We need a powered awning for the side of motorhomes and travel trailers: 12 V, rolled out and in by a motor, carried on arms that fold sideways. Owners want shade over their seats in a minute, with no poles on the ground and nothing running down the wall, where there are windows and hatches. The entrance door opens under it, so it has to stay high near the wall, yet come down far enough at the front to stop low evening sun. Plan on 4,000 a year.

Open, it should shade at least 4.5 m along the vehicle and 1.8 m out from it. There's a clear strip of flat wall 6.2 m long and 220 mm high, and shut it may stand out 190 mm at most. Keep it under 40 kg, so that two people can lift it. The wall builder can put 3 mm of metal behind the skin wherever you want to screw. Vehicles differ, so the fitter needs at least 6 degrees of adjustment in the slope.

Supply is 10 to 14 V from a circuit fused at 15 A. Out or in should take under a minute in calm air. It must stand wind class 1 of EN 13561 when open, and close by itself when the wind starts shaking it. If the battery is flat, people must still be able to get it in before they drive off. They'd like a light under it too, and all switches inside the vehicle. Cloth wears out before the rest, so a dealer must be able to change it with the arms still on the wall. It lives outdoors all year, and gets shaken on the road.

---

### What wind and weight put on each arm

Wind class 1 is 40 N/m². On cloth of 5.12 x 2.0 m that makes 410 N. I put 200 N on each of two long beams, one halfway out and one at the front, which is on the safe side for the front one. Each arm then bears (200 x 1.0 + 200 x 2.0) / 2 = 300 N m at the wall. I estimate the weight at 16 kg near the front and 9 kg halfway, which adds about 200 N m. Every part between arm and wall is sized for 500 N m.

### Where the roller goes

A roller on the wall would keep the motor's weight off the arms, but the cloth would need a second 5 m beam at its front edge. I let the roller be that beam. It travels with the motor, and a cable in a slot along the right arm feeds it.

Shut, the roller could lie in front of the folded arms or above them. In front, 147 mm of arms plus a 98 mm head make 245 mm, too much. Above, the depth is 35 mm to the wall pin, 65 for the fold, 16 for the lean and 49 for the head: 165 mm.

### High at the door, low at the front

One straight slope to the same front height would run about 0.17 m lower halfway out, just where the door swings. So the awning has two slopes. The wall pins lean outward by 10 degrees, and the elbow pins lean 10 degrees along the arms. As an arm opens to 68 degrees from the wall, its outer half tips by 2 x atan(tan 10 x sin 68) = 18.6 degrees. Shut, both halves lie parallel.

A middle rail on the elbows lifts the cloth at the break. It is a closed 32 x 54 mm beam, narrow at the top to clear the roll when shut. It rides on two acetal glides, which each run 683 mm as the elbows part. Shut, each end overhangs its glide by about 1 m, so a ramp on each arm supports it.

### Keeping the cloth tight

A spring and chain inside the arm would be hidden, but the fittings riveted into the channel's ends block the way. I use one 600 N gas spring across each elbow, on ball studs.

The folded position is the hard one. With the outer channel in line with its pins, the spring would pass about 3 mm from the elbow pin and could not start the arm. Set 32 mm outside them, it has a lever of 43 mm, and the pair pushes out with at least 2 x 600 x 0.043 / 1.1 = 47 N. Fully out, the lever is 65 mm and the springs pull the cloth with about 210 N; the weight on the slope brings that to an estimated 260 N. The elbows stop 43 degrees short of straight, held by the cloth.

### Arms, pins and wall

The arms are 28 x 66 mm channels in 6061-T6. At the ramp's screw hole the section modulus is about 6,750 mm³, so 500 N m gives 74 MPa, against a yield of about 240. The cast fittings plug into them with 0.3 mm of play, which epoxy fills, and are riveted.

At a wall pin the moment becomes 8.5 kN on each fork ear, 10 mm from the bush's centre. That bends a 12 mm pin at about 500 MPa, so the pins are hardened stainless 420, which yields above 1,000 MPa.

Each knuckle tilts on an M12 bolt parallel to the wall. A lower screw sets the slope between 7 and 15 degrees, and an upper one locks it. Behind them a 6 mm plate takes nine 1/4 in screws; the upper four each pull with about 1 kN, hence the 3 mm backing.

### Winding, stopping and wind

In calm air the cloth pulls at most an estimated 310 N on a roll of 45 mm radius: 14 N m, or 16 with friction. The worm gear motor is rated at 25 N m and 11 rpm, and its worm holds the awning wherever it stops.

Limit switches on the wall or the elbows would need more leads across moving joints. The motor's pulses mark fully out, and its current marks shut, when rubber bumpers meet the wall blocks. The closing trip of 20 N m puts 20 / 0.045 / 2 = 222 N on each bumper, against a rating of 39 kg. An accelerometer on the board in the motor head is to order closing in wind; it isn't in the model yet. With a flat battery, a 5 mm key in a drill turns the worm through the drain slot under the head.

### Cloth that slides out

The canopy is 0.33 mm vinyl-coated polyester in two full-length bands, with one welded lap parallel to the roller. PVC beads on its edges slide into slots in the roller and in a strip on the wall rail. Notches in the left bracket and roller plug let the roller's bead out sideways.

### Making 4,000 a year

Roller, rails and strip are extruded 6063-T6, with walls of 1.5 to 3 mm and open slots. Wall blocks and spring supports are sawn from 6061 profiles; the block's toe is then milled. Forks, elbows, outer knuckles and head brackets are die-cast A380, with draft, cored walls and reamed bores. The wall knuckle is forged 6061-T6 for strength. Plates are cut from sheet. Covers, caps and switch plate are moulded ASA; glides and ramps are acetal. The roller's end plugs are glass-filled nylon, moulded round stainless shafts.

Motor, gas springs, bushes, bumpers, switches, fuse holders, LED strip and fasteners are bought.

### Putting it together

Blocks and knuckles go on the plates. The arms are bedded, riveted and pinned, and the springs go on with the elbows slightly past their working angle. Then come the middle rail, the roller with its cloth, the brackets, motor, board and covers. On the vehicle, the fitter screws up the bare plates, pins on the tied arms with their roller, and slides the strip into the rail.

### Check against the brief

- Shade: met. 5.12 m along the wall, and 2.0 m out even at the steepest setting.
- Wall strip: met. 5.54 m long and 184 to 196 mm high, depending on the slope. Nothing runs down the wall below it, and no pole stands on the ground.
- Shut depth: met. 160 to 171 mm.
- Mass: met by estimate. I aimed at 31.6 kg, and all pieces together come to about 34.8 kg; to be weighed.
- Slope adjustment: met, 8 degrees.
- Time: met. 7.5 turns at 11 rpm take 41 s. From about 22 rpm unloaded, the motor still makes 22 x (10 / 12 - 16 / 50) = 11 rpm at 10 V and 16 N m, less a little for the cable. Left alone it would run out in about 21 s, which is brisk for people near the front bar, so the board is to hold it to 11 rpm by the motor's pulses and it takes 41 s that way too.
- Current: met. The board is to stop the motor at 9 A and the light draws 2 A; the motor's starting peak of about 14 A, or 16 A from a 14 V supply, is too short to blow the fuse.
- Door and low sun: helped by the two slopes, but not shown. The pins at the front lie about 0.67 m below those at the wall. The middle rail's underside, with its sag, hangs 0.24 m below the wall rail's slot, or 0.33 m at the steepest setting. The buyer has yet to say how high the door's top and the wall rail are, and how low a sun must be stopped.
- Light, inside switches, cloth change: met. The arms must be tied, the left head's front cover and the screws that hold the beads taken out, and the light's leads, which run along the cloth, parted before it comes out.
- Hand closing: to be tested. Self-closing: to be tested; in full wind the motor has only about a tenth in hand, see the end. The board is only an outline so far; its circuit and firmware are still to be designed.
- Wind class 1, weather and road shaking: to be tested.

The wall forks have the least margin: an estimated 73 MPa across the plug in rated wind, and 127 at its edge, against a yield of 160. The elbow tongues carry an estimated 114 MPa when shut, so 160 / 114 = 1.4 times that load brings them to yield. Road loads and fatigue have still to be worked out; if they ask for more, a rest on the wall blocks must carry the shut heads. Road shaking belongs in the proof test as well. Closing against full wind takes an estimated 29 N m, above the motor's rating for some seconds. The 20 N m trip would stop it, so by the pulse count that trip acts only in the roller's last turn, when little cloth is left out; before that the 9 A limit allows 25 x 9 / 7 = 32 N m, as the motor's rated current is 7 A. That is only about a tenth above my estimate, so the torque has to be measured in wind. The lower pitch screws press with up to 13 kN straight on aluminium and may mark it, which would shift the slope. The block's toe needs a hardened steel pad there, still to be drawn. The middle rail sags about 19 mm by estimate. Near shut, the board can't tell an obstacle from the bumpers by the head's lean alone. So it compares the pulse count too, and runs back out a little when the trip comes early, or when the 9 A limit stops it further out; how hard a hand is pressed until then has to be measured in both cases. Closing by hand on a flat battery goes uncounted. After a loss of power the board therefore only closes, with the head's lean in place of the count, until it has stopped twice at the same place near shut, backing off in between; there it sets its count anew. In the last turn the lean changes by less than 3 degrees, which a vehicle parked askew can hide, and a thing that stays in the way could pass for the bumpers. So that run has to be tested on sloping ground and with an obstacle left in place.

All these rules go into the board's firmware, with the hold at 11 rpm, and must be tested before it's released.

design.py (build123d, millimetres) builds the pieces and their assembly, and ends with product, the parts list, where each made piece names the folder of its shop programs. Its other words: bodies: what moves as one, the first standing still; joins: how the copies of a body hold; joints: a tree, each at 0 in the pose drawn; stops: copies that meet at the end of a range; loops: pins that close a linkage; couples: gears, screws, belts and cables; followers: pushed along until they touch; cables: drawn only; order: each copy with the way it comes from, and how far; show: about six seconds of the product at work; stands: false if it is held, hung or bolted down; mounted: what a wall, door or bench holds; slings: cloth or cord fast to two bodies; bends: pressed aside as the other moves; part_of: the larger machine; carries: the load of its use; yearly: how many are made in a year; spec: the ratings, loads, sizes and flows of such a product. Part 1 of 2:

FILE: design.py
"""12 V dual pitch lateral arm awning for a recreational vehicle, 18 ft, fully out."""
import math
from functools import cache

from build123d import *


# Canopy
CANOPY_W, CLOTH = 5120, 0.33  # 13 oz vinyl-coated polyester
LAP, LAP_AT, VALANCE_HEM = 20, 10, 25  # the one seam runs along the roller, just past the middle rail
TAPE_W, TAPE_T, TAPE_SHORT = 40, 0.2, 3.6  # woven polyester under each side edge, from flap to flap
BEAD_D, BEAD_WALL, HEM_BORE, HEM_MOUTH, FLAP_T, FLAP_FROM = 7.5, 2, 8.6, 4.4, 1, 7  # RV awning rail for a 6 to 8 mm bead
HEM_Z = 890  # rail above the valance's lower edge
STRIP_SCREW, EDGE_SCREW = CANOPY_W / 2 + 2, CANOPY_W / 2 + 4.2  # these keep the beads from sliding

# Wall
RAIL_L, RAIL_H, RAIL_OUT, RAIL_WALL = 5540, 30, 6, 1.5
RAIL_SCREWS, RAIL_SCREW_Z, RAIL_PILOT = [305 * i for i in range(-9, 10)], 18, 2.9
STRIP_L, STRIP_REACH, STRIP_SLIT, STRIP_FLARE, STRIP_PULL = CANOPY_W + 40, 13, 3, 11, 0.5
RAIL_LOCK = STRIP_L / 2 - 10  # a screw at each end goes through the rail into the strip's bead
PLATE_H, PLATE_T, PLATE_EDGE, PLATE_TOP, PLATE_END = 145, 6, 11, -7, 2745
PLATE_W = {1: 349, -1: 311}  # right, left
PLATE_SLANT, PLATE_HOLE, PLATE_MID, CABLE_HOLE = 115, 6.8, (122, -72), (125, -24)
RELIEF_D, RELIEF_FLATS, RELIEF_PANEL, RELIEF_ROOM, RELIEF_SINK = 12, 10.8, 2.4, 16, 20.2  # cut-out of a strain relief bushing
BLOCK_X, BLOCK_W, BLOCK_H, BLOCK_R = 44, 36, 92, 30  # sized for the arm's moment in wind
TOE_W, TOE_Y = 22, 17  # the block's toe behind the knuckle, on which the pitch screws bear
BLOCK_SCREWS = [(x, z) for x in (9, 27) for z in (-38, 38)]
BLOCK_TAP, BLOCK_DRILL, BLOCK_HOLE, BLOCK_SINK = 16, 19, 6.6, 13.5  # for M6 ISO 10642
BOLT_HOLE, LEVEL_Z, PITCH_X, PITCH_Z, PITCH_BALL = 13, 20, 31, 38, 8.5
KNUCKLE_H, KNUCKLE_FRONT, KNUCKLE_BACK, NUT_X, NUT_HOLE = 96, 20, 15, 26, 20.5
FORGE_DRAFT, FACE_X, FACE_R = 3, 18.5, 5

# Arms
PIN_X, PIN_Y, CLOTH_H = 2520, 35, 80  # wall pins from the middle and from the wall; canopy above the arms
PITCH, SWING = 10, 68  # slope of the inner arms, and their angle from the wall
PITCH_RANGE = (7, 15)
LEAN = 10  # the elbow pins lean along the arms, which gives the second pitch
ARM_L, ARM_W, ARM_H, ARM_WALL = 1000, 28, 66, 2
SLOT_W, SLOT_D = 6, 5.6  # the cable is pressed in between two lips
REACH, OFFSET = 50, 33  # pin from a channel's end; elbow pin beside the channel
SPREAD = 32  # the outer channel lies this far outside its pins: folded, the spring keeps its lever and the roll its room
PLUG_L, WALL_PLUG_L, PLUG_W, PLUG_H, CAST_WALL, FLANGE_T, DRAFT = 70, 100, 23.6, 49.6, 4, 6, 1
RIVETS, RIVET_HOLE = (20, 52), 4.9  # for 4.8 blind rivets
PLUG_PLAY = 0.3  # for the channel's scatter; epoxy fills it
PIN_D, BUSH_D, BOSS_R, BOSS_H, GAP, EAR_R, THROAT = 12, 14, 13, 49.6, 52, 15, 21
PIN_GRIP, CORE_D, CUTTER_R, SEAT_X = ARM_H + 0.6, 13, 7, 18
NECK_R = 8  # where the elbow tongue's neck turns into its arm
CHEEK_STEP = 1  # the elbow fork's cheek ends this far short of the channel
FORK_CORE = (THROAT + 5, REACH - FLANGE_T + 0.5, ARM_H - 13)  # from, to and height of the pocket behind a fork's throat
BUSH_TIGHT, SHAFT_BUSH_TIGHT = 0.04, 0.09  # a bush's oversize in its H7 seat; plastic needs more, for the cold
BUSH_MOUTH = BUSH_D + 2.4  # chamfer for the bend under a bush's flange
PIN_R, PIN_L, PIN_EDGE, PIN_HEAD, PIN_GROOVE = PIN_D / 2 - 0.015, PIN_GRIP + 5, 0.8, (18, 3.6), (10, 1.25)  # groove for DIN 6799 10
PAD_X, PAD_Z, PAD_DEEP, PAD_LEAD = 42, 36, 20, 14  # the glide's seat beyond the inner channel
POSTS = {"inner": 310, "outer": 900}  # gas spring seats along the channels
BALL_D, BALL_OUT, BALL_RISE, SUPPORT_L, SUPPORT_RIVET, SHELF_T = 13, 17, 13, 46, 15, 6
SPRING_L, SPRING_STROKE, SPRING_TUBE, SPRING_END = 880, 300, 530, 24
CATCH_X, CATCH_Z, CATCH_WIRE = 6, -4.2, 1.5  # the wire that keeps a ball in its socket
RAMP_X, RAMP_L, ELBOW_BUMPER_X = 110, 40, 890
MID_L, MID_W, MID_H, MID_R, MID_SLOT = 4940, 32, 54, 9, 14  # narrow at the top, to clear the roll when shut
MID_WALL, MID_CROWN, MID_LIP, MID_WEB = 1.5, 3, 2.6, 13.4
MID_Z, GLIDE_L, GLIDE_T, GLIDE_H, GLIDE_RIB = PAD_Z + 2.9, 36, 4, 9.8, 3
GLIDE_PLAY, GLIDE_RESERVE = 15, 90  # run left when shut, and when out: the gas springs reach their free length first
CAP_L, CAP_Z, CAP_BARB, CAP_HOLE = 18, (MID_LIP + MID_WEB) / 2, 14, 5

# Roller and heads
ROLLER_L, ROLLER_D, ROLLER_WALL, ROLLER_UP = 5176, 80, 1.5, 90
TURNS = 7
HEM_AT, LED_ANGLE, LED_L, LED_W, LED_T = 32.2, -60, 5000, 10, 3
END_L, END_T, END_HUB, END_RING, END_RIB, END_PILOT = 64, 3, 6.7, 26.2, 4, 16
FEED_R, FEED_W = 27, 11  # the canopy's keder slides in through notches in the idler bracket and the plug
FLOAT = 4  # end play each way at the idler, for the spacing of the wall plates and for heat
HEAD_X, BRACKET_T, BRACKET_R, WEB_T, EAR_DRAFT = 85, 5, 49, 6, 0.7
HUB_L = {1: 6, -1: 27}  # the motor is the shaft's second bearing on the right; the idler has two bushes
SHAFT_D, SHAFT_AF, SHAFT_OUT, DRIVE_Z = 14, 11, 76, 52
SHAFT_R, SHAFT_FLATS, SHAFT_GROOVE = SHAFT_D / 2 - 0.04, [(4 - END_L, -4), (DRIVE_Z, SHAFT_OUT)], (12, 1.35)  # groove for DIN 6799 12
CLIP_Z = {s: PIN_X + HEAD_X - ROLLER_L / 2 + hub + (s < 0) * (1 + FLOAT) + 0.3 for s, hub in HUB_L.items()}
TIP = -6  # covers and motor stand a little more upright than the head pin
MOTOR_X, MOTOR_R, MOTOR_EARS, EAR_L, MOTOR_TAP, MOTOR_DRILL = 22, 38, (-45, 75, 165), 30, 12, 15
LUG_Z, LUG_T, LUGS = -32, 7, [(12, 0), (12, -53), (42, -53)]
CORD_HOLE, WORM_X, KEY_HOLE = (-37, -35), MOTOR_X + 54, 9
SHELL, DOME, MOUTH = 2.5, 25, 0.25
LIP_T, LIP_H, LIP_PLAY, LIP_END = 1, 2.5, 0.15, -62  # the covers' seam laps over the top and down the outer end
COVER_ROWS = {  # along the roller, nose radius, length below the roller, chin, belly
    1: [(0, 49, 96, 38, 22), (17, 49, 97, 38, 23), (34, 49, 101, 40, 27), (50, 49, 110, 44, 35), (66, 49, 119, 47, 41),
        (82, 49, 123, 47, 42), (98, 49, 123, 47, 42), (114, 49, 121, 47, 41), (130, 48, 116, 46, 39)],
    -1: [(0, 49, 96, 38, 22), (16, 49, 97, 38, 23), (32, 49, 100, 40, 26), (48, 49, 105, 43, 32), (64, 49, 109, 46, 37),
         (80, 49, 110, 46, 39), (96, 48, 107, 45, 37)]}
COVER_SCREWS = {1: [(30, -76, 6), (100, 35, 18)], -1: [(30, -76, 6), (70, 35, 18)]}
BOARD_AT, BOARD_W, BOARD_L, BOARD_T = (115, -25, -28), 36, 92, 1.6
BOARD_HOLES = [(14, 42), (-14, 42), (0, -42)]
PLUGS = {"supply": (13, -8.8), "motor": (3.1, 17), "keys": (-11.4, -33), "pulse": (-11.3, -7.2)}  # pin 1 of each
SUPPLY_PITCH, MOTOR_PITCH, SIGNAL_PITCH = 5.7, 5.5, 2  # Molex Mega-Fit, Molex Mini-Fit Plus and JST JWPF: no plug fits another's header
PLUG_TOP, PLUG_PEG = 12, (4.5, -12.3)
BUMPER_X = BLOCK_X + BLOCK_W / 2
BUMPER_D, BUMPER_D2, BUMPER_H, BUMPER_HOLE, BUMPER_SINK, BUMPER_SEAT, BUMPER_WASHER = 25, 21, 20, 5.3, 11, 5.6, 12.6
BUFFER_D, BUFFER_D2, BUFFER_PLATE, BUFFER_STUD, BUFFER_HOLE = 30, 25.2, 2, (8, 20), 8.5  # on the heads, as high as the elbows' bumpers
PANEL_AT, SWITCH_PITCH, SWITCH_CUT = (1300, 50, -150), 32, (22, 28.5)  # inside the vehicle
SWITCH_PLATE, SWITCH_SCREW, SWITCH_DEEP, TAB_PITCH, TAB_L = (192, 56, 6), 87, 17, 10, 9
FUSE_D, FUSE_L = 12.7, 32

SIDES, UP, DOWN = (1, -1), (Align.CENTER, Align.CENTER, Align.MIN), (Align.CENTER, Align.CENTER, Align.MAX)
TO_X, TO_Y, FROM_X, FROM_Y, OVER = Rot(0, 90, 0), Rot(-90, 0, 0), Rot(0, -90, 0), Rot(90, 0, 0), Rot(180, 0, 0)


def tan(degrees):
    return math.tan(math.radians(degrees))


def cos(degrees):
    return math.cos(math.radians(degrees))


def at(frame, *point):
    return (frame * Pos(*point)).position


def way(frame, *direction):
    return at(frame, *direction) - frame.position


# Frames. On the wall: x toward the motor, y into the vehicle. On an arm: x toward the elbow. s is 1 right, -1 left.
WALL = Location((0, 0, HEM_Z), (0, 0, -90))
SLOPE = WALL * Pos(0, -RAIL_OUT, 0) * Rot(PITCH, 0, 0) * Pos(0, -STRIP_PULL, 0)  # the cloth draws the strip against the rail's lips
PIN_DROP = CLOTH_H / cos(PITCH) + (PIN_Y - RAIL_OUT) * tan(PITCH)
OPEN = 2 * math.degrees(math.atan(tan(SWING) / cos(LEAN)))  # the outer arm mirrors the inner one about the elbow
KNEE = Pos(REACH + ARM_L, 0, 0) * Rot(0, LEAN, 0) * Pos(REACH, 0, 0)
ELBOW_PLUG = Pos(REACH, 0, 0) * Rot(0, LEAN, 0)
COVER = Pos(HEAD_X, 0, ROLLER_UP) * Rot(90 + TIP, 0, 0)
HAND = {1: Pos(), -1: OVER}
TURN = {1: Pos(), -1: Rot(0, 0, 180)}
FLIP = {1: Pos(), -1: Rot(0, 180, 0)}
bolt = {s: WALL * Pos(s * PIN_X, -PIN_Y, -PIN_DROP) for s in SIDES}
shoulder = {s: bolt[s] * Rot(PITCH, 0, 0) for s in SIDES}
swung = {s: Rot(0, 0, -90 - s * (90 - SWING)) for s in SIDES}
inner = {s: shoulder[s] * swung[s] for s in SIDES}
elbow = {s: inner[s] * KNEE * Pos(0, s * OFFSET, 0) for s in SIDES}
wrist = {s: elbow[s] * Rot(0, 0, -s * OPEN) * Pos(0, s * OFFSET, 0) * KNEE.inverse() for s in SIDES}
outer = {s: wrist[s] * Pos(0, s * SPREAD, 0) for s in SIDES}
head = {s: wrist[s] * swung[s] for s in SIDES}
cover = {s: head[s] * Pos((s - 1) * HEAD_X, 0, 0) * COVER for s in SIDES}
glide = {s: inner[s] * Pos(REACH + ARM_L + PAD_X, 0, PAD_Z) * swung[s].inverse() for s in SIDES}
GLIDE_X = (glide[1].position - glide[-1].position).length / 2
GLIDE_RUN = (REACH + ARM_L + PAD_X) * (1 - cos(SWING))
MID = glide[1] * Pos(-GLIDE_X, 0, MID_Z - PAD_Z)
ROLLER = head[1] * Pos(-PIN_X, 0, ROLLER_UP)
BOARD = cover[1] * Pos(BOARD_AT)
PANEL = WALL * Pos(PANEL_AT) * TO_Y
hem = SLOPE * Pos(0, -STRIP_REACH, 0)
ends = {s: ROLLER * Pos(s * ROLLER_L / 2, 0, 0) * Rot(0, s * 90, 0) for s in SIDES}
pivots = [frame[s] for frame in (shoulder, elbow) for s in SIDES] + [head[s] * OVER for s in SIDES]  # the head pins go in from below
channels = [(inner[s], s, "inner") for s in SIDES] + [(outer[s], -s, "outer") for s in SIDES]  # frame, spring's side
supports = [f * Pos(REACH + POSTS[kind], s * ARM_W / 2, 0) * TURN[s] for f, s, kind in channels]
balls = [f * Pos(0, BALL_OUT, 0) for f in supports]
spring = {s: Location(Plane(a.position, b.position - a.position, (b.position - a.position).cross(way(inner[s], 0, 1, 0))))
          for s, a, b in zip(SIDES, balls, balls[2:])}
SPRING_SPAN = (balls[2].position - balls[0].position).length
PANEL_HOLES = [Pos((i - 2) * SWITCH_PITCH, 0, SWITCH_PLATE[2]) for i in range(5)]  # power, run, light, and the fuses of light and motor
*switches, LIGHT_FUSE, MOTOR_FUSE = [PANEL * place for place in PANEL_HOLES]


def handed(part, s, plane=Plane.YZ):
    return part if s > 0 else part.mirror(plane)


def cloth_runs(lift):
    """The canopy's straight runs (start, end, heading) from the wall to the valance's edge, lift above its underside."""
    roll = ROLLER_D / 2 + FLAP_T + 0.1
    turns = [(at(hem, 0, -FLAP_FROM, FLAP_T / 2 + 0.03), 0), (at(MID, 0, 0, MID_H - MID_R), MID_R + 0.05),
             (ROLLER.position, roll), (Vector(ROLLER.position.X - roll, 0, 0), 0)]
    runs = []
    for (a, ra), (b, rb) in zip(turns, turns[1:]):
        a, b = Vector(a.X, a.Z), Vector(b.X, b.Z)
        heading = (b - a).normalized().rotate(Axis.Z, -math.degrees(math.asin((rb - ra) / (b - a).length)))
        top = Vector(heading.Y, -heading.X)
        runs.append((a + top * (ra + lift), b + top * (rb + lift), heading))
    return runs


RUNS = [(end - start).length for start, end, _ in cloth_runs(0)]


def under_run(i, along):
    """A place on the canopy's underside, on its inner (0) or outer (1) run: x runs outward, y toward the motor and z up."""
    start, _, heading = cloth_runs(0)[i]
    return Location(Plane((start.X, 0, start.Y), (heading.X, 0, heading.Y), (heading.Y, 0, -heading.X))) * Pos(along, 0, 0)


def band(i, thick, start, end):
    """Cloth that begins start along the i-th run and ends end along the next; a negative thickness lies under the canopy."""
    tips = []
    with BuildSketch() as section:
        with BuildLine():
            for lift in (0, thick):
                (a, b, heading), (c, _, onward) = cloth_runs(lift)[i:i + 2]
                tips.append((a + heading * start, c + onward * end))
                Line(tips[-1][0], b)
                TangentArc(b, c, tangent=heading)
                Line(c, tips[-1][1])
            for pair in zip(*tips):
                Line(*pair)
        make_face()
    return section.sketch


def panel_section(layer):
    """layer 1, the over panel, runs from the wall to the lap; 0, the under panel, from there over the roller, and hangs on as the valance."""
    _, (start, _, heading), (_, edge, _) = cloth_runs(CLOTH * layer)
    cloth = band(0, CLOTH, 0, LAP_AT) if layer else band(1, CLOTH, LAP_AT, RUNS[2])
    with BuildSketch() as section:
        add(cloth)
        if layer:
            with Locations(Pos(start + heading * (LAP_AT + LAP)) * Rot(0, 0, math.degrees(math.atan(heading.Y / heading.X)))):
                Rectangle(LAP + 2, CLOTH, align=Align.MIN)
        else:
            with Locations(edge):
                Rectangle(2 * CLOTH, VALANCE_HEM, align=(Align.CENTER, Align.MIN))
    return section.sketch


def make_canopy_panel(layer):  # fully out no turn stays on the roller, so that the valance hangs and the light is bare
    return profile(panel_section(layer), CANOPY_W)


def make_hem_tape():
    return profile(band(0, -TAPE_T, LAP, RUNS[1] - TAPE_SHORT), TAPE_W)


def profile(section, length, holes=()):
    """A length of an extruded section along x, with holes (place, diameter, depth) that run down their place's z."""
    with BuildPart() as bar:
        with BuildSketch(Plane.YZ):
            add(section)
        extrude(amount=length / 2, both=True)
        for place, d, depth in holes:
            with Locations(place):
                Cylinder(d / 2, depth, align=DOWN, mode=Mode.SUBTRACT)
    return bar.part


def wall_keder_section():
    with BuildSketch() as section:
        Circle(BEAD_D / 2)
        Rectangle(FLAP_FROM + LAP, FLAP_T, align=(Align.MAX, Align.CENTER))
        Circle(BEAD_D / 2 - BEAD_WALL, mode=Mode.SUBTRACT)
    return section.sketch


def roller_keder_section():
    r = ROLLER_D / 2 + 0.05
    with BuildSketch() as section:
        Circle(r + FLAP_T)
        Circle(r, mode=Mode.SUBTRACT)
        with Locations((FLAP_FROM + FLAP_T, -FLAP_T / 2)):
            Rectangle(ROLLER_D, ROLLER_D, align=(Align.MAX, Align.MIN), mode=Mode.INTERSECT)
        with Locations((-HEM_AT, 0)):
            Circle(BEAD_D / 2)
            Rectangle(r + FLAP_T / 2 - HEM_AT, FLAP_T, align=(Align.MAX, Align.CENTER))
            Circle(BEAD_D / 2 - BEAD_WALL, mode=Mode.SUBTRACT)
    return section.sketch


def make_wall_keder():
    return profile(wall_keder_section(), CANOPY_W)


def make_roller_keder():
    return profile(roller_keder_section(), CANOPY_W)


def rail_section():
    with BuildSketch() as section:
        Rectangle(RAIL_WALL, RAIL_H, align=(Align.MAX, Align.MIN))
        with Locations(Pos(-RAIL_OUT, 0) * Rot(0, 0, PITCH)):
            Circle(HEM_BORE / 2 + RAIL_WALL)
            Circle(HEM_BORE / 2, mode=Mode.SUBTRACT)
            Rectangle(HEM_BORE, HEM_MOUTH, align=(Align.MAX, Align.CENTER), mode=Mode.SUBTRACT)
    return section.sketch


RAIL_HOLES = [(Pos(x, -RAIL_WALL, RAIL_SCREW_Z) * FROM_Y, 4.5, RAIL_WALL) for x in RAIL_SCREWS] + [
    (Pos(s * RAIL_LOCK, -RAIL_OUT, 0) * Rot(PITCH, 0, 0) * Pos(0, 0, HEM_BORE / 2 + RAIL_WALL), RAIL_PILOT, 4) for s in SIDES]


def make_wall_rail():
    return profile(rail_section(), RAIL_L, RAIL_HOLES)


def strip_section():
    with BuildSketch() as section:
        Circle(BEAD_D / 2)
        Rectangle(STRIP_REACH, 2, align=(Align.MAX, Align.CENTER))
        Circle(BEAD_D / 2 - RAIL_WALL, mode=Mode.SUBTRACT)
        Rectangle(BEAD_D, STRIP_SLIT, align=(Align.MIN, Align.CENTER), mode=Mode.SUBTRACT)
        with Locations((-STRIP_REACH, 0)):
            Circle(HEM_BORE / 2 + RAIL_WALL)
            Circle(HEM_BORE / 2, mode=Mode.SUBTRACT)
            Rectangle(HEM_BORE, HEM_MOUTH, align=(Align.MAX, Align.CENTER), mode=Mode.SUBTRACT)
    return section.sketch


STRIP_HOLES = [(Pos(s * STRIP_SCREW, -STRIP_REACH, HEM_BORE / 2 + RAIL_WALL), RAIL_PILOT, 4) for s in SIDES] + [
    (Pos(s * RAIL_LOCK, STRIP_PULL, BEAD_D / 2), RAIL_PILOT, BEAD_D) for s in SIDES]
STRIP_ENDS = [Pos(s * STRIP_L / 2, -STRIP_REACH, 0) * Rot(0, s * 90, 0) for s in SIDES]


def make_connector_strip():
    with BuildPart() as strip:
        add(profile(strip_section(), STRIP_L, STRIP_HOLES))
        with Locations(*STRIP_ENDS):
            Cone(0, STRIP_FLARE / 2, STRIP_FLARE / 2, align=DOWN, mode=Mode.SUBTRACT)  # leads the canopy's bead in
    return strip.part


def plate_screws(s):
    """Four above, four below and one in the middle, from the plate's outer top corner."""
    pitch = (PLATE_W[s] - PLATE_SLANT - 2 * PLATE_EDGE) / 3
    rows = ((PLATE_EDGE, -PLATE_EDGE), (PLATE_EDGE + PLATE_SLANT, PLATE_EDGE - PLATE_H))
    return [(-s * (x + i * pitch), y) for x, y in rows for i in range(4)] + [(-s * PLATE_MID[0], PLATE_MID[1])]


def block_screws(s):
    return [(s * (PIN_X + BLOCK_X + x - PLATE_END), z - PIN_DROP - PLATE_TOP) for x, z in BLOCK_SCREWS]


def relief_hole():
    with BuildSketch() as hole:
        Circle(RELIEF_D / 2)
        Rectangle(RELIEF_D + 1, RELIEF_FLATS, mode=Mode.INTERSECT)
    return hole.sketch


CABLE_AT = Pos(-CABLE_HOLE[0], CABLE_HOLE[1])


def make_wall_plate(s):
    holes = plate_screws(s)
    with BuildPart() as plate:
        with BuildSketch():
            Polygon(holes[0], holes[3], holes[7], holes[4], (holes[0][0] - s * 34, holes[0][1] - 20), align=None)
            offset(amount=PLATE_EDGE)
            with Locations(*holes):
                Circle(PLATE_HOLE / 2, mode=Mode.SUBTRACT)  # 1/4 in wall screws, into a frame member of 3 mm or more
            if s > 0:
                with Locations(CABLE_AT):
                    add(relief_hole(), mode=Mode.SUBTRACT)
        extrude(amount=PLATE_T, dir=(0, 0, 1))
        with Locations(*[Pos(p) * OVER for p in block_screws(s)]):
            CounterSinkHole(BLOCK_HOLE / 2, BLOCK_SINK / 2, PLATE_T, 90)
        if s > 0:
            with Locations(CABLE_AT * OVER):
                CounterSinkHole(5, RELIEF_SINK / 2, PLATE_T, 90)  # thins the plate for the bushing's barbs
    return plate.part


def block_section():
    foot = PIN_Y - PLATE_T
    with BuildSketch() as section:
        Circle(BLOCK_R)
        split(bisect_by=Plane.YZ, keep=Keep.BOTTOM)
        with Locations((foot, 0)):
            RectangleRounded(foot, BLOCK_H, 1, align=(Align.MAX, Align.CENTER))
        make_hull()
    return section.sketch

def make_wall_block():
    """The knuckle is clamped against x = 0."""
    with BuildPart() as block:
        with BuildSketch(Plane.YZ.offset(-TOE_W)):
            add(block_section())
        extrude(amount=TOE_W + BLOCK_W)
        with Locations((0, TOE_Y, 0)):
            Box(TOE_W, BLOCK_H, BLOCK_H, align=(Align.MAX, Align.MAX, Align.CENTER), mode=Mode.SUBTRACT)
        with BuildSketch(Plane.YZ):
            Circle(BOLT_HOLE / 2)
            with GridLocations(0, 2 * LEVEL_Z, 1, 2):
                Circle(4)
        extrude(amount=BLOCK_W, mode=Mode.SUBTRACT)
        with Locations(*[Pos(x, PIN_Y - PLATE_T, z) * TO_Y for x, z in BLOCK_SCREWS]):
            Cylinder(3, BLOCK_TAP, align=DOWN, mode=Mode.SUBTRACT)
            Cylinder(2.5, BLOCK_DRILL, align=DOWN, mode=Mode.SUBTRACT)
    return block.part

def make_wall_knuckle(forged=False):  # forged, for a die casting is too weak here, and so with a round window for its nut
    tall, end, root = BOSS_H / 2 + 2, KNUCKLE_H / 2, PITCH_X - 12
    with BuildPart() as neck:
        with BuildSketch():
            Circle(BOSS_R)
            with Locations((root + 1.5, -5)):
                RectangleRounded(3, 26, 1)
            make_hull()
        extrude(amount=end, both=True)
        with BuildSketch(Plane.XZ) as outline:
            half = [(-end, tall), (root - 2, tall), (root + 4, tall + 8)]
            Polygon(*[(x, -z) for x, z in half], *half[::-1], align=None)
            fillet(outline.vertices().group_by(Axis.X)[1], 6)
        extrude(amount=KNUCKLE_FRONT, both=True, taper=FORGE_DRAFT, mode=Mode.INTERSECT)
    with BuildPart() as piece:
        with BuildSketch(Plane.XZ) as outline:
            half = [(root, end), (PITCH_X + 12, end), (PITCH_X + 12, tall + 7), (BLOCK_X + 2, tall - 1)]
            Polygon(*[(x, -z) for x, z in half], *half[::-1], align=None)
            fillet(outline.vertices(), 7)
        extrude(amount=KNUCKLE_FRONT, both=True, taper=FORGE_DRAFT)
        with BuildSketch(Plane.YZ):
            with BuildLine():  # the back clears the block's toe at every pitch
                back = Spline((3, -end - 2), (9.5, -end / 2), (KNUCKLE_BACK, 0), (9.5, end / 2), (3, end + 2))
                Polyline(back @ 1, (end, end + 2), (end, -end - 2), back @ 0)
            make_face()
        extrude(amount=2 * BLOCK_X, mode=Mode.SUBTRACT)
        fillet([edge for face in piece.faces() if abs(face.normal_at().Y) > 0.8 for edge in face.edges()], 2)
        add(neck.part)
        if not forged:
            split(bisect_by=Plane.YZ.offset(BLOCK_X), keep=Keep.BOTTOM)
            with BuildSketch(Plane.XZ):
                with Locations(*[(FACE_X, s * (BOSS_H / 2 + 2 * FACE_R)) for s in SIDES]):
                    RectangleRounded(BLOCK_X, 4 * FACE_R, FACE_R, align=(Align.MAX, Align.CENTER))  # the boss's ends are milled
                with Locations((NUT_X, 0)):
                    Circle(NUT_HOLE / 2)
                with Locations(*[(PITCH_X, s * PITCH_Z) for s in SIDES]):
                    Circle(6)
            extrude(amount=KNUCKLE_FRONT, both=True, mode=Mode.SUBTRACT)
            add(bore(), mode=Mode.SUBTRACT)
            with Locations(Pos(NUT_X, 0, 0) * TO_X):
                Cylinder(BOLT_HOLE / 2, BLOCK_X, align=UP, mode=Mode.SUBTRACT)
    return piece.part


# Die castings. The arm fittings part on y = 0; cast=True gives a piece as it leaves the die.
def drafted(x0, x1, height, width, radius=2):
    with BuildPart() as block:
        with BuildSketch(Plane.XZ):
            with Locations(((x0 + x1) / 2, 0)):
                RectangleRounded(x1 - x0, height, radius)
        extrude(amount=width / 2, both=True, taper=DRAFT)
    return block.part


def pocket(x0, x1, height, lean=0, floor=PLUG_W / 2 - CAST_WALL, braced=False):
    """braced: two slanted ribs cross it, against the arm's twist."""
    skew = tan(lean) * height / 2
    with BuildPart() as core:
        with BuildSketch(Plane.XZ.offset(-floor)) as mouth:
            Polygon((x0, -height / 2), (x1 - skew, -height / 2), (x1 + skew, height / 2), (x0, height / 2), align=None)
            for s in SIDES * braced:
                rib = Vector(x1 - x0 + 7, -s * height / 2)
                with Locations(((x0 + x1 + 1) / 2, s * height / 4)):
                    Rectangle(rib.length + 5, 4.5, rotation=Vector(1, 0).get_signed_angle(rib, Vector(0, 0, 1)), mode=Mode.SUBTRACT)
            fillet(mouth.vertices(), 1.5)
        extrude(amount=floor + ARM_W, taper=-2 * DRAFT)
        fillet([edge for face in core.faces().group_by(Axis.Y)[-1] for edge in face.edges()], 1.2)
    return core.part


PLUG_HOLES = [Pos(x, PLUG_W / 2, 0) * TO_Y for x in RIVETS]


@cache
def plug(cast, length=PLUG_L):
    """The shoulder on which a channel butts, and the stub that is riveted inside it."""
    with BuildPart() as stub:
        add(drafted(-FLANGE_T, 0, ARM_H, ARM_W, 1.5))
        add(drafted(-FLANGE_T / 2, length, PLUG_H, PLUG_W))
        add(pocket(0, length - 5, PLUG_H - 13), mode=Mode.SUBTRACT)
        if not cast:
            with Locations(*PLUG_HOLES):
                Cylinder(RIVET_HOLE / 2, 2 * CAST_WALL, align=DOWN, mode=Mode.SUBTRACT)
    return stub.part


def bore(cast=False):
    """The seat of two bushes, reamed, with a chamfer at each end. A casting has it cored from both ends."""
    with BuildPart() as hole:
        with Locations(*HAND.values()):
            Cone(CORE_D / 2 - 0.7, CORE_D / 2, BOSS_H / 2, align=UP) if cast else Cylinder(BUSH_D / 2, BOSS_H / 2, align=UP)
            with Locations((0, 0, BOSS_H / 2)):
                Cone(0, BUSH_MOUTH / 2, BUSH_MOUTH / 2, align=DOWN)
    return hole.part


def milled_gap(y, half):
    """What the cutter clears between two ears, round a pin at y."""
    with BuildPart() as gap:
        with BuildSketch(Plane.XZ.offset(-y)):
            with Locations((SEAT_X, 0)):
                RectangleRounded(REACH, GAP, CUTTER_R, align=(Align.MAX, Align.CENTER))
        extrude(amount=half, both=True)
    return gap.part


def fork(pin_y, lean, cast):
    """Two ears on a body whose cheek reaches out as far as the pin. Their inner faces are milled round the pin."""
    side, cheek, skew = pin_y + EAR_R, max(pin_y, ARM_W / 2), tan(lean) * ARM_H / 2
    end = REACH - (CHEEK_STEP if pin_y else FLANGE_T / 2)
    as_cast = GAP - 0.4 - 2 * tan(DRAFT) * side
    with BuildPart() as jaws:
        with BuildSketch(Plane.XZ):
            Polygon((-EAR_R, -ARM_H / 2), (end - skew, -ARM_H / 2), (end + skew, ARM_H / 2), (-EAR_R, ARM_H / 2), align=None)
            with Locations((THROAT, 0)):
                RectangleRounded(2 * REACH, as_cast, 2, align=(Align.MAX, Align.CENTER), mode=Mode.SUBTRACT)
        extrude(amount=side, both=True, taper=DRAFT)
        with BuildSketch() as plan:
            Polygon((-EAR_R, -ARM_W / 2), (2 * REACH, -ARM_W / 2), (2 * REACH, cheek), (THROAT, cheek),
                    (THROAT - 6, side - 0.5), (-EAR_R, side - 0.5), align=None)
            fillet(plan.vertices().group_by(Axis.X)[0], EAR_R - 2)
            if pin_y:
                fillet(plan.vertices().sort_by_distance((THROAT, cheek, 0))[0], 6)
        extrude(amount=ARM_H, both=True, mode=Mode.INTERSECT)
        if not cast:
            with Locations((0, pin_y, 0)):
                Cylinder(PIN_D / 2, ARM_H, mode=Mode.SUBTRACT)
            add(milled_gap(pin_y, EAR_R), mode=Mode.SUBTRACT)
    return jaws.part


def make_wall_fork(cast=False):
    with BuildPart() as piece:
        add(fork(0, 0, cast))
        add(pocket(*FORK_CORE, braced=True), mode=Mode.SUBTRACT)
        with Locations((REACH, 0, 0)):
            add(plug(cast, WALL_PLUG_L))
    return piece.part


PAD = ELBOW_PLUG * Pos(-PAD_X, 0, PAD_Z)
PAD_CORE = Pos(PAD.position + (-0.9, 0, 0.5))  # the lead of its hole, cored upright


def make_elbow_fork(s, cast=False):
    """Back and cheek are cored and braced alike, on either side of one web."""
    core = pocket(*FORK_CORE, LEAN, ARM_W / 2 - CAST_WALL, braced=True)
    with BuildPart() as piece:
        add(fork(OFFSET, LEAN, cast))
        with Locations(ELBOW_PLUG):
            add(plug(cast))
        add([core, core.mirror(Plane.XZ.offset((CAST_WALL - ARM_W) / 2))], mode=Mode.SUBTRACT)
        with Locations(PAD):
            Cylinder(6.5, 13, align=DOWN)
        with Locations(PAD_CORE if cast else PAD):
            if cast:
                Cone(1.15, 1.55, PAD_LEAD, align=DOWN, mode=Mode.SUBTRACT)
            else:
                Cylinder(3, PAD_DEEP, align=DOWN, mode=Mode.SUBTRACT)
    return handed(piece.part, -s, Plane.XZ)


def tongue(pin_y, lean, cast):
    """A boss on a cored neck, beside the channel."""
    half = BOSS_R + pin_y * tan(DRAFT) + 0.03
    with BuildPart() as piece:
        add(drafted(-half, REACH + FLANGE_T, BOSS_H - 3, ARM_W))
        with BuildSketch(Plane.XZ):
            RectangleRounded(2 * half, BOSS_H - 3, 2)
        extrude(amount=-pin_y, taper=DRAFT)
        with Locations((0, pin_y, 0)):
            Cylinder(BOSS_R, BOSS_H, rotation=(0, 0, 90))
            add(bore(cast), mode=Mode.SUBTRACT)
        add(pocket(5 - BOSS_R, BOSS_R - 5, BOSS_H - 14, floor=pin_y - BUSH_D / 2 - 5), mode=Mode.SUBTRACT)
        add(pocket(BOSS_R + 1, REACH - FLANGE_T - 1, BOSS_H - 14, lean), mode=Mode.SUBTRACT)
        with Locations(Pos(REACH, 0, 0) * Rot(0, lean, 0)):
            with Locations((-FLANGE_T / 2, 0, 0)):
                Box(REACH, ARM_H, ARM_H, align=(Align.MIN, Align.CENTER, Align.CENTER), mode=Mode.SUBTRACT)
            add(plug(cast))
    return piece.part


def make_elbow_tongue(s, cast=False):
    with BuildPart() as piece:
        add(tongue(OFFSET + SPREAD, LEAN, cast))
        fillet(piece.edges().filter_by(Axis.Z).sort_by_distance((BOSS_R, ARM_W / 2, 0))[0], NECK_R)
    return handed(piece.part, s, Plane.XZ)


def make_outer_knuckle(cast=False):
    return tongue(SPREAD, 0, cast)


def channel_section():
    with BuildSketch() as section:
        RectangleRounded(ARM_W, ARM_H, 4)
        Rectangle(ARM_W - 2 * ARM_WALL, PLUG_H + PLUG_PLAY, mode=Mode.SUBTRACT)
        Rectangle(ARM_W - 10, PLUG_H + 1, mode=Mode.SUBTRACT)  # a plug bears only beside the walls
        with GridLocations(0, ARM_H - SLOT_D - ARM_WALL, 1, 2):
            RectangleRounded(ARM_W - 2 * ARM_WALL, SLOT_D - ARM_WALL, 1.5, mode=Mode.SUBTRACT)
        with GridLocations(0, ARM_H, 1, 2):
            Rectangle(SLOT_W, SLOT_D, mode=Mode.SUBTRACT)
        with Locations(*[(s * (ARM_W / 2 + 0.6), 0) for s in SIDES]):
            Circle(1.2, mode=Mode.SUBTRACT)  # the line along each side
    return section.sketch


def rivet_places(kind):
    return [*RIVETS, *(ARM_L - x for x in RIVETS), *(POSTS[kind] + s * SUPPORT_RIVET for s in SIDES)]


def channel_holes(kind):
    holes = [(Pos(x - ARM_L / 2, ARM_W / 2, 0) * TO_Y, RIVET_HOLE, 4) for x in rivet_places(kind)]
    if kind == "inner":  # either way up, it takes a ramp on top and a bumper behind
        holes += [(HAND[s] * Pos(RAMP_X - ARM_L / 2, 0, ARM_H / 2 - SLOT_D), RAIL_PILOT, 4) for s in SIDES]
        holes += [(Pos(ELBOW_BUMPER_X - ARM_L / 2, -ARM_W / 2, 0) * FROM_Y, 3.4, 4)]
    return holes


def make_channel(kind):
    return profile(channel_section(), ARM_L, channel_holes(kind))


def support_section():
    with BuildSketch() as section:
        low = -BALL_RISE - SHELF_T
        Polygon((0, low), (BALL_OUT + 9, low), (BALL_OUT + 9, -BALL_RISE), (CAST_WALL, -BALL_RISE), (CAST_WALL, 10), (0, 10), align=None)
        fillet(section.vertices(), 1.5)
    return section.sketch


STUD_HOLE = Pos(0, BALL_OUT, -BALL_RISE)
SUPPORT_HOLES = [(Pos(s * SUPPORT_RIVET, CAST_WALL, 0) * TO_Y, RIVET_HOLE, CAST_WALL) for s in SIDES] + [(STUD_HOLE, 8.5, SHELF_T)]


def make_spring_support():
    return profile(support_section(), SUPPORT_L, SUPPORT_HOLES)


def make_pivot_pin():  # one headed pin with a clip for all six pivots
    with BuildPart() as pin:
        Cylinder(PIN_HEAD[0] / 2, PIN_HEAD[1], align=UP)
        Cylinder(PIN_R, PIN_L, align=DOWN)
        chamfer(pin.edges().group_by(Axis.Z)[0] + pin.edges().group_by(Axis.Z)[-1], PIN_EDGE)
        with BuildSketch(Plane.XY.offset(-PIN_GRIP)):
            Circle(PIN_D)
            Circle(PIN_GROOVE[0] / 2, mode=Mode.SUBTRACT)
        extrude(amount=-PIN_GROOVE[1], mode=Mode.SUBTRACT)
    return pin.part


def mid_outline(wall=0, crown=0):
    with BuildSketch() as outline:
        Rectangle(MID_W - 2 * wall, MID_WEB + MID_WALL, align=(Align.CENTER, Align.MIN))
        with Locations((0, MID_H - crown)):
            Circle(MID_R - wall, align=(Align.CENTER, Align.MAX))
        make_hull()
    return outline.sketch


def mid_section():
    """A closed beam over the glides' channel."""
    with BuildSketch() as section:
        add(mid_outline())
        add(mid_outline(MID_WALL, MID_CROWN), mode=Mode.SUBTRACT)
        Rectangle(MID_W, MID_LIP, align=(Align.CENTER, Align.MIN))
        Rectangle(MID_SLOT, 2 * MID_LIP, mode=Mode.SUBTRACT)
        with Locations((0, MID_WEB)):
            Rectangle(MID_W, MID_WALL, align=(Align.CENTER, Align.MIN))
    return section.sketch


MID_STOPS = [Pos(s * x, -MID_W / 2, 5) * FROM_Y for s in SIDES  # screws centre the rail at both ends of the glides' run
             for x in (GLIDE_X + GLIDE_L / 2 + GLIDE_RESERVE, GLIDE_X - GLIDE_RUN - GLIDE_L / 2 - GLIDE_PLAY)]
MID_HOLES = [(place, 2.4, 3) for place in MID_STOPS] + [
    (TURN[side] * Pos(s * (MID_L / 2 - CAP_BARB), MID_W / 2, CAP_Z) * TO_Y, CAP_HOLE, 3) for s in SIDES for side in SIDES]


def make_middle_rail():
    return profile(mid_section(), MID_L, MID_HOLES)


def make_glide():
    with BuildPart() as piece:
        with BuildSketch(Plane.XY.offset(GLIDE_H)):
            RectangleRounded(GLIDE_L, MID_W - 2 * MID_WALL - 0.6, 3)
        extrude(amount=-GLIDE_T, taper=DRAFT)
        with BuildSketch(Plane.XY.offset(GLIDE_H)):
            with GridLocations(0, MID_SLOT + 2 * GLIDE_RIB, 1, 2):
                SlotOverall(GLIDE_L - 4, GLIDE_RIB)  # the rail's web rides on these, over the screw's head
        extrude(amount=MID_Z + MID_WEB - 0.3 - PAD_Z - GLIDE_H, taper=DRAFT)
        Cone(MID_SLOT / 2 - 0.4, MID_SLOT / 2 - 0.25, GLIDE_H, align=UP)
        Cone(4.2, 4.1, GLIDE_H, align=UP, mode=Mode.SUBTRACT)
    return piece.part


def make_rail_cap():
    half = MID_W / 2 - MID_WALL - 0.1
    with BuildPart() as cap:
        with BuildSketch():
            add(mid_outline())
        extrude(amount=2)
        with BuildSketch():
            with Locations(*[(s * (half - 0.9), CAP_Z) for s in SIDES]):
                Rectangle(1.8, MID_WEB - MID_LIP - 0.3)  # two arms, in the glides' channel
        extrude(amount=-CAP_L, taper=0.5)
        with BuildSketch(Plane.XZ.offset(-CAP_Z)):
            Polygon((half - 0.5, 1.6 - CAP_BARB), (half + 0.8, 1.6 - CAP_BARB), (half - 0.5, -2.6 - CAP_BARB), align=None)  # snaps into a hole
            mirror(about=Plane.YZ)
        extrude(amount=1.4, both=True)
    return cap.part


RAMP_H = MID_Z - ARM_H / 2 - 0.3


def make_ramp():  # carries the middle rail's overhang when the awning is shut
    with BuildPart() as ramp:
        with BuildSketch(Plane.YZ):
            Trapezoid(ARM_W - 2, RAMP_H, 50, align=(Align.CENTER, Align.MIN))
        extrude(amount=RAMP_L / 2, both=True)
        with BuildSketch():
            RectangleRounded(RAMP_L, ARM_W - 2, 2)
        extrude(amount=RAMP_H, taper=3, mode=Mode.INTERSECT)
        with BuildSketch():
            SlotOverall(12, SLOT_W - 0.3)  # keys into the arm's slot, and stands on its floor
        extrude(amount=-SLOT_D, taper=0.5)
        with Locations((0, 0, RAMP_H)):
            CounterBoreHole(1.8, 3.6, 3.2)
        with BuildSketch():
            with GridLocations(24, 0, 2, 1):
                RectangleRounded(11, 16, 2)
        extrude(amount=RAMP_H - 2.5, taper=10, mode=Mode.SUBTRACT)
    return ramp.part


def roller_section():
    r = ROLLER_D / 2
    with BuildSketch() as section:
        Circle(r)
        Circle(r - ROLLER_WALL, mode=Mode.SUBTRACT)
        with PolarLocations(HEM_AT, 2):  # keyhole slots
            Circle(HEM_BORE / 2 + ROLLER_WALL)
            Rectangle(r - HEM_AT - 1, HEM_MOUTH + 2 * ROLLER_WALL, align=(Align.MIN, Align.CENTER))
            Circle(HEM_BORE / 2, mode=Mode.SUBTRACT)
            Rectangle(r, HEM_MOUTH, align=(Align.MIN, Align.CENTER), mode=Mode.SUBTRACT)
        fillet(section.vertices().filter_by(lambda v: abs(v.X) > r - 0.5), 1.2)
        with PolarLocations(r - 1, 1, LED_ANGLE):  # channel for the light
            Rectangle(LED_T + ROLLER_WALL - 0.5, LED_W + 0.4 + 2 * ROLLER_WALL, align=(Align.MAX, Align.CENTER))
        with PolarLocations(r - LED_T - 0.5, 1, LED_ANGLE):
            Rectangle(r, LED_W + 0.4, align=(Align.MIN, Align.CENTER), mode=Mode.SUBTRACT)
        fillet(section.face().inner_wires()[0].vertices(), 0.6)
    return section.sketch


ROLLER_HOLES = [(Pos(s * EDGE_SCREW, -HEM_AT, 0) * FROM_Y, 3.5, 7) for s in SIDES]


def make_roller_tube():
    return profile(roller_section(), ROLLER_L, ROLLER_HOLES)


def make_roller_shaft():
    with BuildPart() as shaft:
        with Locations((0, 0, -END_L)):
            Cylinder(SHAFT_R, END_L + SHAFT_OUT, align=UP)
        chamfer(shaft.edges().group_by(Axis.Z)[-1], 1)
        with BuildSketch(*[Plane.XY.offset(z) for z in CLIP_Z.values()]):  # the inner groove at the motor, the outer at the idler
            Circle(SHAFT_D)
            Circle(SHAFT_GROOVE[0] / 2, mode=Mode.SUBTRACT)
        extrude(amount=SHAFT_GROOVE[1], mode=Mode.SUBTRACT)
        for z0, z1 in SHAFT_FLATS:
            with Locations(*[(0, s * (SHAFT_AF + SHAFT_D) / 2, z0) for s in SIDES]):
                Box(SHAFT_D, SHAFT_D, z1 - z0, align=UP, mode=Mode.SUBTRACT)
    return shaft.part


END_HOLE = Pos(0, -END_RING, EDGE_SCREW - ROLLER_L / 2) * FROM_Y


def feed_notch():
    with BuildSketch() as notch:
        with Locations((0, -FEED_R - ROLLER_D / 2)):
            SlotOverall(ROLLER_D, FEED_W, rotation=90)
    return notch.sketch


def make_end_plug():
    """Moulded round its shaft. Two pairs of ribs key it to the roller's slots."""
    with BuildPart() as piece:
        with BuildSketch():
            Rectangle(ROLLER_D, END_RIB)
            with GridLocations(HEM_BORE + 2 * ROLLER_WALL + END_RIB + 0.4, 0, 2, 1):
                Rectangle(END_RIB, ROLLER_D)
            Circle(ROLLER_D / 2 - ROLLER_WALL - 0.05, mode=Mode.INTERSECT)
            Circle(END_RING)
            Circle(END_RING - END_RIB, mode=Mode.SUBTRACT)
            with PolarLocations(0, 2, angular_range=180):
                Rectangle(2 * END_RING - 2, END_RIB)
            SlotOverall(SHAFT_D + 9, SHAFT_AF + 9)
        extrude(amount=-END_L, taper=0.5)
        with BuildSketch():
            with Locations((0, 1 - END_RING)):
                Rectangle(9, 14, align=(Align.CENTER, Align.MIN))  # boss for the screw
        extrude(amount=END_HOLE.position.Z - 6, taper=0.5)
        Cone(ROLLER_D / 2, ROLLER_D / 2 - 0.2, END_T, align=UP)
        with BuildSketch():
            add(feed_notch())
        extrude(amount=END_T, mode=Mode.SUBTRACT)
        Cone(SHAFT_D / 2 + 3, SHAFT_D / 2 + 2.8, END_HUB, align=UP)
        with BuildSketch(Plane.XY.offset(END_T)):
            with Locations((0, 4.2 - END_RING)):
                RectangleRounded(3.6, 9, 1, align=(Align.CENTER, Align.MIN))  # cores out the boss
        extrude(amount=END_HOLE.position.Z + 4 - END_T, taper=0.5, mode=Mode.SUBTRACT)
        add(make_roller_shaft(), mode=Mode.SUBTRACT)
        with Locations(END_HOLE):
            Cone(1.65, 1.8, END_PILOT, align=DOWN, mode=Mode.SUBTRACT)
    return piece.part


EARS = [(MOTOR_R * cos(a), MOTOR_R * cos(a - 90)) for a in MOTOR_EARS]
BUMPER_AT = Pos(BUMPER_X, 2 * OFFSET - BLOCK_R - BUMPER_H, 0) * TO_Y

CORD_AT = COVER * Pos(-BRACKET_T, *CORD_HOLE) * FROM_X


def cover_section(x, r, low, chin, belly, side, seam=0):
    front = [(0.707 * r, 0.707 * r), (0, r), (-0.3 * low, chin), (-0.58 * low, belly), (-0.87 * low, 0.64 * belly)]
    rear = [(0.707 * r, -0.707 * r), (0, -r), (-0.3 * low, -0.97 * r), (-0.6 * low, -0.84 * r), (-0.87 * low, -0.52 * r)]
    lean = side * tan(0.7) * (1 - x / 40)  # draft on the mouth and on the end
    points = [Vector(x + lean * z, y, z) for y, z in [(r, seam), *(front if side > 0 else rear), (-low, seam)]]
    skin = Edge.make_spline(points, [Vector(lean * z, -0.06, z) for z in (side, -side)], scale=False)
    return Wire([skin, Edge.make_line(points[-1], points[0])])

def make_head_bracket(s, cast=False):  # its ears stand under the roller, beside the covers
    """The motor bracket on the right, the idler bracket on the left."""
    root, long = HEAD_X - BRACKET_T, HEAD_X - BRACKET_T + EAR_R
    grow, back = root * tan(EAR_DRAFT), BUMPER_AT.position.Y + (root - BUMPER_X - BUFFER_D / 2) * tan(EAR_DRAFT)
    with BuildPart() as bracket:
        with BuildSketch(Plane.YZ.offset(root)):
            with Locations((back, 0)):
                RectangleRounded(2 * back, ARM_H - 0.3 + 2 * grow, 3, align=(Align.MAX, Align.CENTER))
            with Locations((back - WEB_T, 0)):
                RectangleRounded(3 * back, GAP - 1 - 2 * grow, 2, align=(Align.MAX, Align.CENTER), mode=Mode.SUBTRACT)
        extrude(amount=-long, taper=EAR_DRAFT)
        with BuildSketch() as plan:
            with Locations((-EAR_R + 1, 0)):
                RectangleRounded(2 * long, 2 * back + 1, EAR_R, align=(Align.MIN, Align.CENTER))
        extrude(amount=ARM_H, both=True, mode=Mode.INTERSECT)
        with BuildSketch(Plane.YZ.offset(THROAT)):
            Rectangle(3 * back, GAP - 1.1 - 2 * THROAT * tan(EAR_DRAFT))
        extrude(amount=-long, taper=-EAR_DRAFT, mode=Mode.SUBTRACT)
        with BuildSketch(Plane.YZ.offset(root)) as plate:
            Polygon((-back - 1, -36), (back + 2, -36), (back + 6, 0), (38, 28), (BRACKET_R - 1, ROLLER_UP - 10), (-40, ROLLER_UP - 20),
                    (-28, 36), (-back - 4, 6), align=None)  # shuts the covers' mouth
            fillet(plate.vertices().group_by(Axis.Y)[0], 3)
            with Locations((0, ROLLER_UP)):
                Circle(BRACKET_R)
        extrude(amount=BRACKET_T, taper=2)
        if s < 0:
            with BuildSketch(Plane(Pos(root, 0, ROLLER_UP) * Location(Plane.YZ))):
                add(feed_notch(), rotation=-90)
            extrude(amount=BRACKET_T, taper=-2, mode=Mode.SUBTRACT)
        with Locations(*[Pos(HEAD_X, back - 5.5, z * (ARM_H + GAP - 2) / 4) * TO_X for z in SIDES]):
            Cone(1.7, 2.4, 12, align=DOWN, mode=Mode.SUBTRACT)  # cores out the roots of the ears
        with Locations(COVER * TO_X):
            Cone(14, 13.2, HUB_L[s], align=UP)
        for y in {y for _, y in LUGS}:
            with BuildSketch(Plane(COVER * Pos(0, y, LUG_Z + LUG_T / 2) * TO_X)):
                RectangleRounded(LUG_T, 13, 1.5)
            extrude(amount=max(x for x, v in LUGS if v == y) + 7, taper=EAR_DRAFT)
        if s > 0:
            with Locations(COVER * Pos(-BRACKET_T, 0, 0) * FROM_X):
                Cone(14, 13.8, FLOAT, align=UP)  # the roller has no end play here
            with BuildSketch(Plane(COVER * Location(Plane.YZ))):
                Circle(BRACKET_R - SHELL - 1.2)
                Circle(BRACKET_R - SHELL - 4.2, mode=Mode.SUBTRACT)
                split(bisect_by=Plane.YZ)
            extrude(amount=4, taper=3)  # a gutter inside the covers' mouth
            with Locations(*[COVER * Pos(0, y, z) * TO_X for y, z in EARS]):
                Cone(5.1, 4.8, MOTOR_X, align=UP)
                if not cast:
                    with Locations((0, 0, MOTOR_X)):
                        Cylinder(2.5, MOTOR_TAP, align=DOWN, mode=Mode.SUBTRACT)
                        Cylinder(2.1, MOTOR_DRILL, align=DOWN, mode=Mode.SUBTRACT)
            with BuildSketch(Plane(CORD_AT)):
                add(relief_hole())
            extrude(amount=-BRACKET_T, taper=-2, mode=Mode.SUBTRACT)
            with Locations(CORD_AT * Pos(0, 0, -RELIEF_PANEL)):
                Cone(RELIEF_ROOM / 2, RELIEF_ROOM / 2 - 0.3, BRACKET_T - RELIEF_PANEL, align=DOWN, mode=Mode.SUBTRACT)
        with Locations(COVER * Pos(HUB_L[s], 0, 0) * TO_X):
            deep = HUB_L[s] + BRACKET_T + FLOAT * (s > 0)
            Cone(6.7, 7.5, deep, align=DOWN, mode=Mode.SUBTRACT) if cast else Cylinder(8, deep, align=DOWN, mode=Mode.SUBTRACT)
        if not cast:
            Cylinder(PIN_D / 2, ARM_H + 2, mode=Mode.SUBTRACT)
            add(milled_gap(0, back + 2), mode=Mode.SUBTRACT)
            with Locations(*[COVER * Pos(x, y, LUG_Z) for x, y in LUGS]):
                Cylinder(2, LUG_T, align=UP, mode=Mode.SUBTRACT)
            with Locations(BUMPER_AT):
                Cylinder(BUFFER_HOLE / 2, 2 * WEB_T + 4, mode=Mode.SUBTRACT)
    return handed(bracket.part, s)


@cache
def cover_body(s, side, wall=0):
    """The front (side 1) or rear (-1) half of a head; with wall, the room inside it."""
    given, rows, seam = COVER_ROWS[s], [], -side * (2 if wall else 1)
    for k, (x, *sizes) in enumerate(given):
        before, after = given[max(k - 1, 0)], given[min(k + 1, len(given) - 1)]
        slopes = [(b - a) / (after[0] - before[0]) for a, b in zip(before[1:], after[1:])]
        rows.append((x or (-1 if wall else MOUTH), *(v - wall * math.hypot(1, slope) for v, slope in zip(sizes, slopes))))
    x, *sizes = rows[-1]
    rows += [(x + (DOME - wall) * cos(90 - a), *(v - k * (DOME - wall) * (1 - cos(a)) for v, k in zip(sizes, (1, 1.2, 1, 1)))) for a in (28, 54, 78)]
    body = Solid.make_loft([cover_section(*row, side, seam) for row in rows])
    return body if wall else body.split(Plane.XY, Keep.TOP if side > 0 else Keep.BOTTOM)


def lap(s, walls, height, end):
    """A band on the covers' seam, between two depths under the skin, from the top down to end."""
    outside, inside = (Face(cover_body(s, 1, wall).faces().sort_by(Axis.Z)[0].outer_wire()) for wall in walls)
    with BuildPart() as band:
        with BuildSketch():
            add(outside.moved(Pos(0, 0, -outside.center().Z)))
            add(inside.moved(Pos(0, 0, -inside.center().Z)), mode=Mode.SUBTRACT)
            with Locations((MOUTH, end)):
                Rectangle(4 * BRACKET_R, 4 * BRACKET_R, align=(Align.MIN, Align.MIN), mode=Mode.INTERSECT)
        extrude(amount=height)
    return band.part


def tower(d, z, side):
    """A drafted boss of diameter d whose end lies at z, rising into the cover on that side."""
    with BuildPart() as boss:
        with Locations(Pos(0, 0, z) * HAND[side]):
            Cone(d / 2, d / 2 + 80 * tan(0.7), 80, align=UP)
    return boss.part


def make_front_cover(s):
    with BuildPart() as room:
        add(cover_body(s, 1, SHELL))
        for x, y, z in COVER_SCREWS[s]:
            with Locations((x, y)):
                add(tower(7, z, 1), mode=Mode.SUBTRACT)
            with Locations((x, y, z)):
                Cone(1.45, 1.3, 12, align=UP)
    with BuildPart() as shell:
        add(cover_body(s, 1))
        add(room.part, mode=Mode.SUBTRACT)
        add(lap(s, (SHELL - LIP_T - LIP_PLAY, 2 * SHELL), LIP_H + 2 * LIP_PLAY, LIP_END - 1), mode=Mode.SUBTRACT)
        with BuildSketch(Plane.XZ.offset(2 * BRACKET_R)):  # the drain at the belly's lowest point; a key reaches the motor through it
            with Locations((WORM_X, 0)):
                SlotOverall(2 * KEY_HOLE - 1, KEY_HOLE, rotation=90) if s > 0 else Circle(3)
        extrude(amount=BRACKET_R, mode=Mode.SUBTRACT)
    return handed(shell.part, s)


LUG_SEATS = [(x, y, LUG_Z + (x - 6.5) * tan(EAR_DRAFT)) for x, y in LUGS]
BOARD_SCREWS = [Pos(BOARD_AT) * Pos(p) for p in BOARD_HOLES]


def cover_wells(s):
    """The screws' wells in a rear cover: x, y, the height of the seat, and the diameters of well and hole."""
    return [(x, y, z, 7.4, 3.9) for x, y, z in COVER_SCREWS[s]] + [(*seat, 9.6, 4.5) for seat in LUG_SEATS]


def make_rear_cover(s):
    wells = cover_wells(s)
    with BuildPart() as room:
        add(cover_body(s, -1, SHELL))
        for x, y, z, d, _ in wells:
            with Locations((x, y)):
                add(tower(d + 3.6, z, -1), mode=Mode.SUBTRACT)
        if s > 0:
            with Locations(*BOARD_SCREWS):
                add(tower(6, 0, -1), mode=Mode.SUBTRACT)
                Cone(1.1, 1.2, 10.5, align=DOWN)
    with BuildPart() as shell:
        add(cover_body(s, -1))
        for x, y, z, d, _ in wells:
            if z > 0:
                with Locations((x, y, z)):
                    Cone(d / 2 + 1.8 + (z + 1) * tan(0.7), d / 2 + 1.8, z + 1, align=DOWN)
        add(room.part, mode=Mode.SUBTRACT)
        add(lap(s, (SHELL - LIP_T, SHELL), LIP_H, LIP_END))
        for x, y, z, d, hole in wells:
            with Locations((x, y)):
                add(tower(d, z - SHELL, -1), mode=Mode.SUBTRACT)
            with Locations((x, y, z)):
                Cylinder(hole / 2, SHELL, align=DOWN, mode=Mode.SUBTRACT)
    return handed(shell.part, s)


def make_control_board():  # dipped in varnish
    with BuildPart() as board:
        with BuildSketch():
            Rectangle(BOARD_W, BOARD_L)
            with Locations(*BOARD_HOLES):
                Circle(1.6, mode=Mode.SUBTRACT)
            with Locations(PLUG_PEG):
                Circle(0.9, mode=Mode.SUBTRACT)
        extrude(amount=BOARD_T)
    return board.part


def make_switch_plate():
    width, height, deep = SWITCH_PLATE
    with BuildPart() as plate:
        with BuildSketch():
            RectangleRounded(width, height, 8)
        extrude(amount=deep, taper=10)
        fillet(plate.faces().sort_by(Axis.Z)[-1].edges(), 3)
        offset(amount=-2, openings=plate.faces().sort_by(Axis.Z)[0])
        with GridLocations(2 * SWITCH_SCREW, 0, 2, 1):
            Cone(3.6, 3.8, deep - 1, align=UP)
            Cone(2, 1.9, deep, align=UP, mode=Mode.SUBTRACT)
        with Locations(*PANEL_HOLES[:3]):
            Box(SWITCH_CUT[0], SWITCH_CUT[1] + 0.2, deep, align=DOWN, mode=Mode.SUBTRACT)
        with Locations(*PANEL_HOLES[3:]):
            Cylinder(FUSE_D / 2, deep, align=DOWN, mode=Mode.SUBTRACT)
    return plate.part


# Bought parts
WORM, MOTOR_LEADS = Rot(-14, 0, 0) * Pos(0, 0, -26), Pos(WORM_X + 16, -8, 16) * TO_X
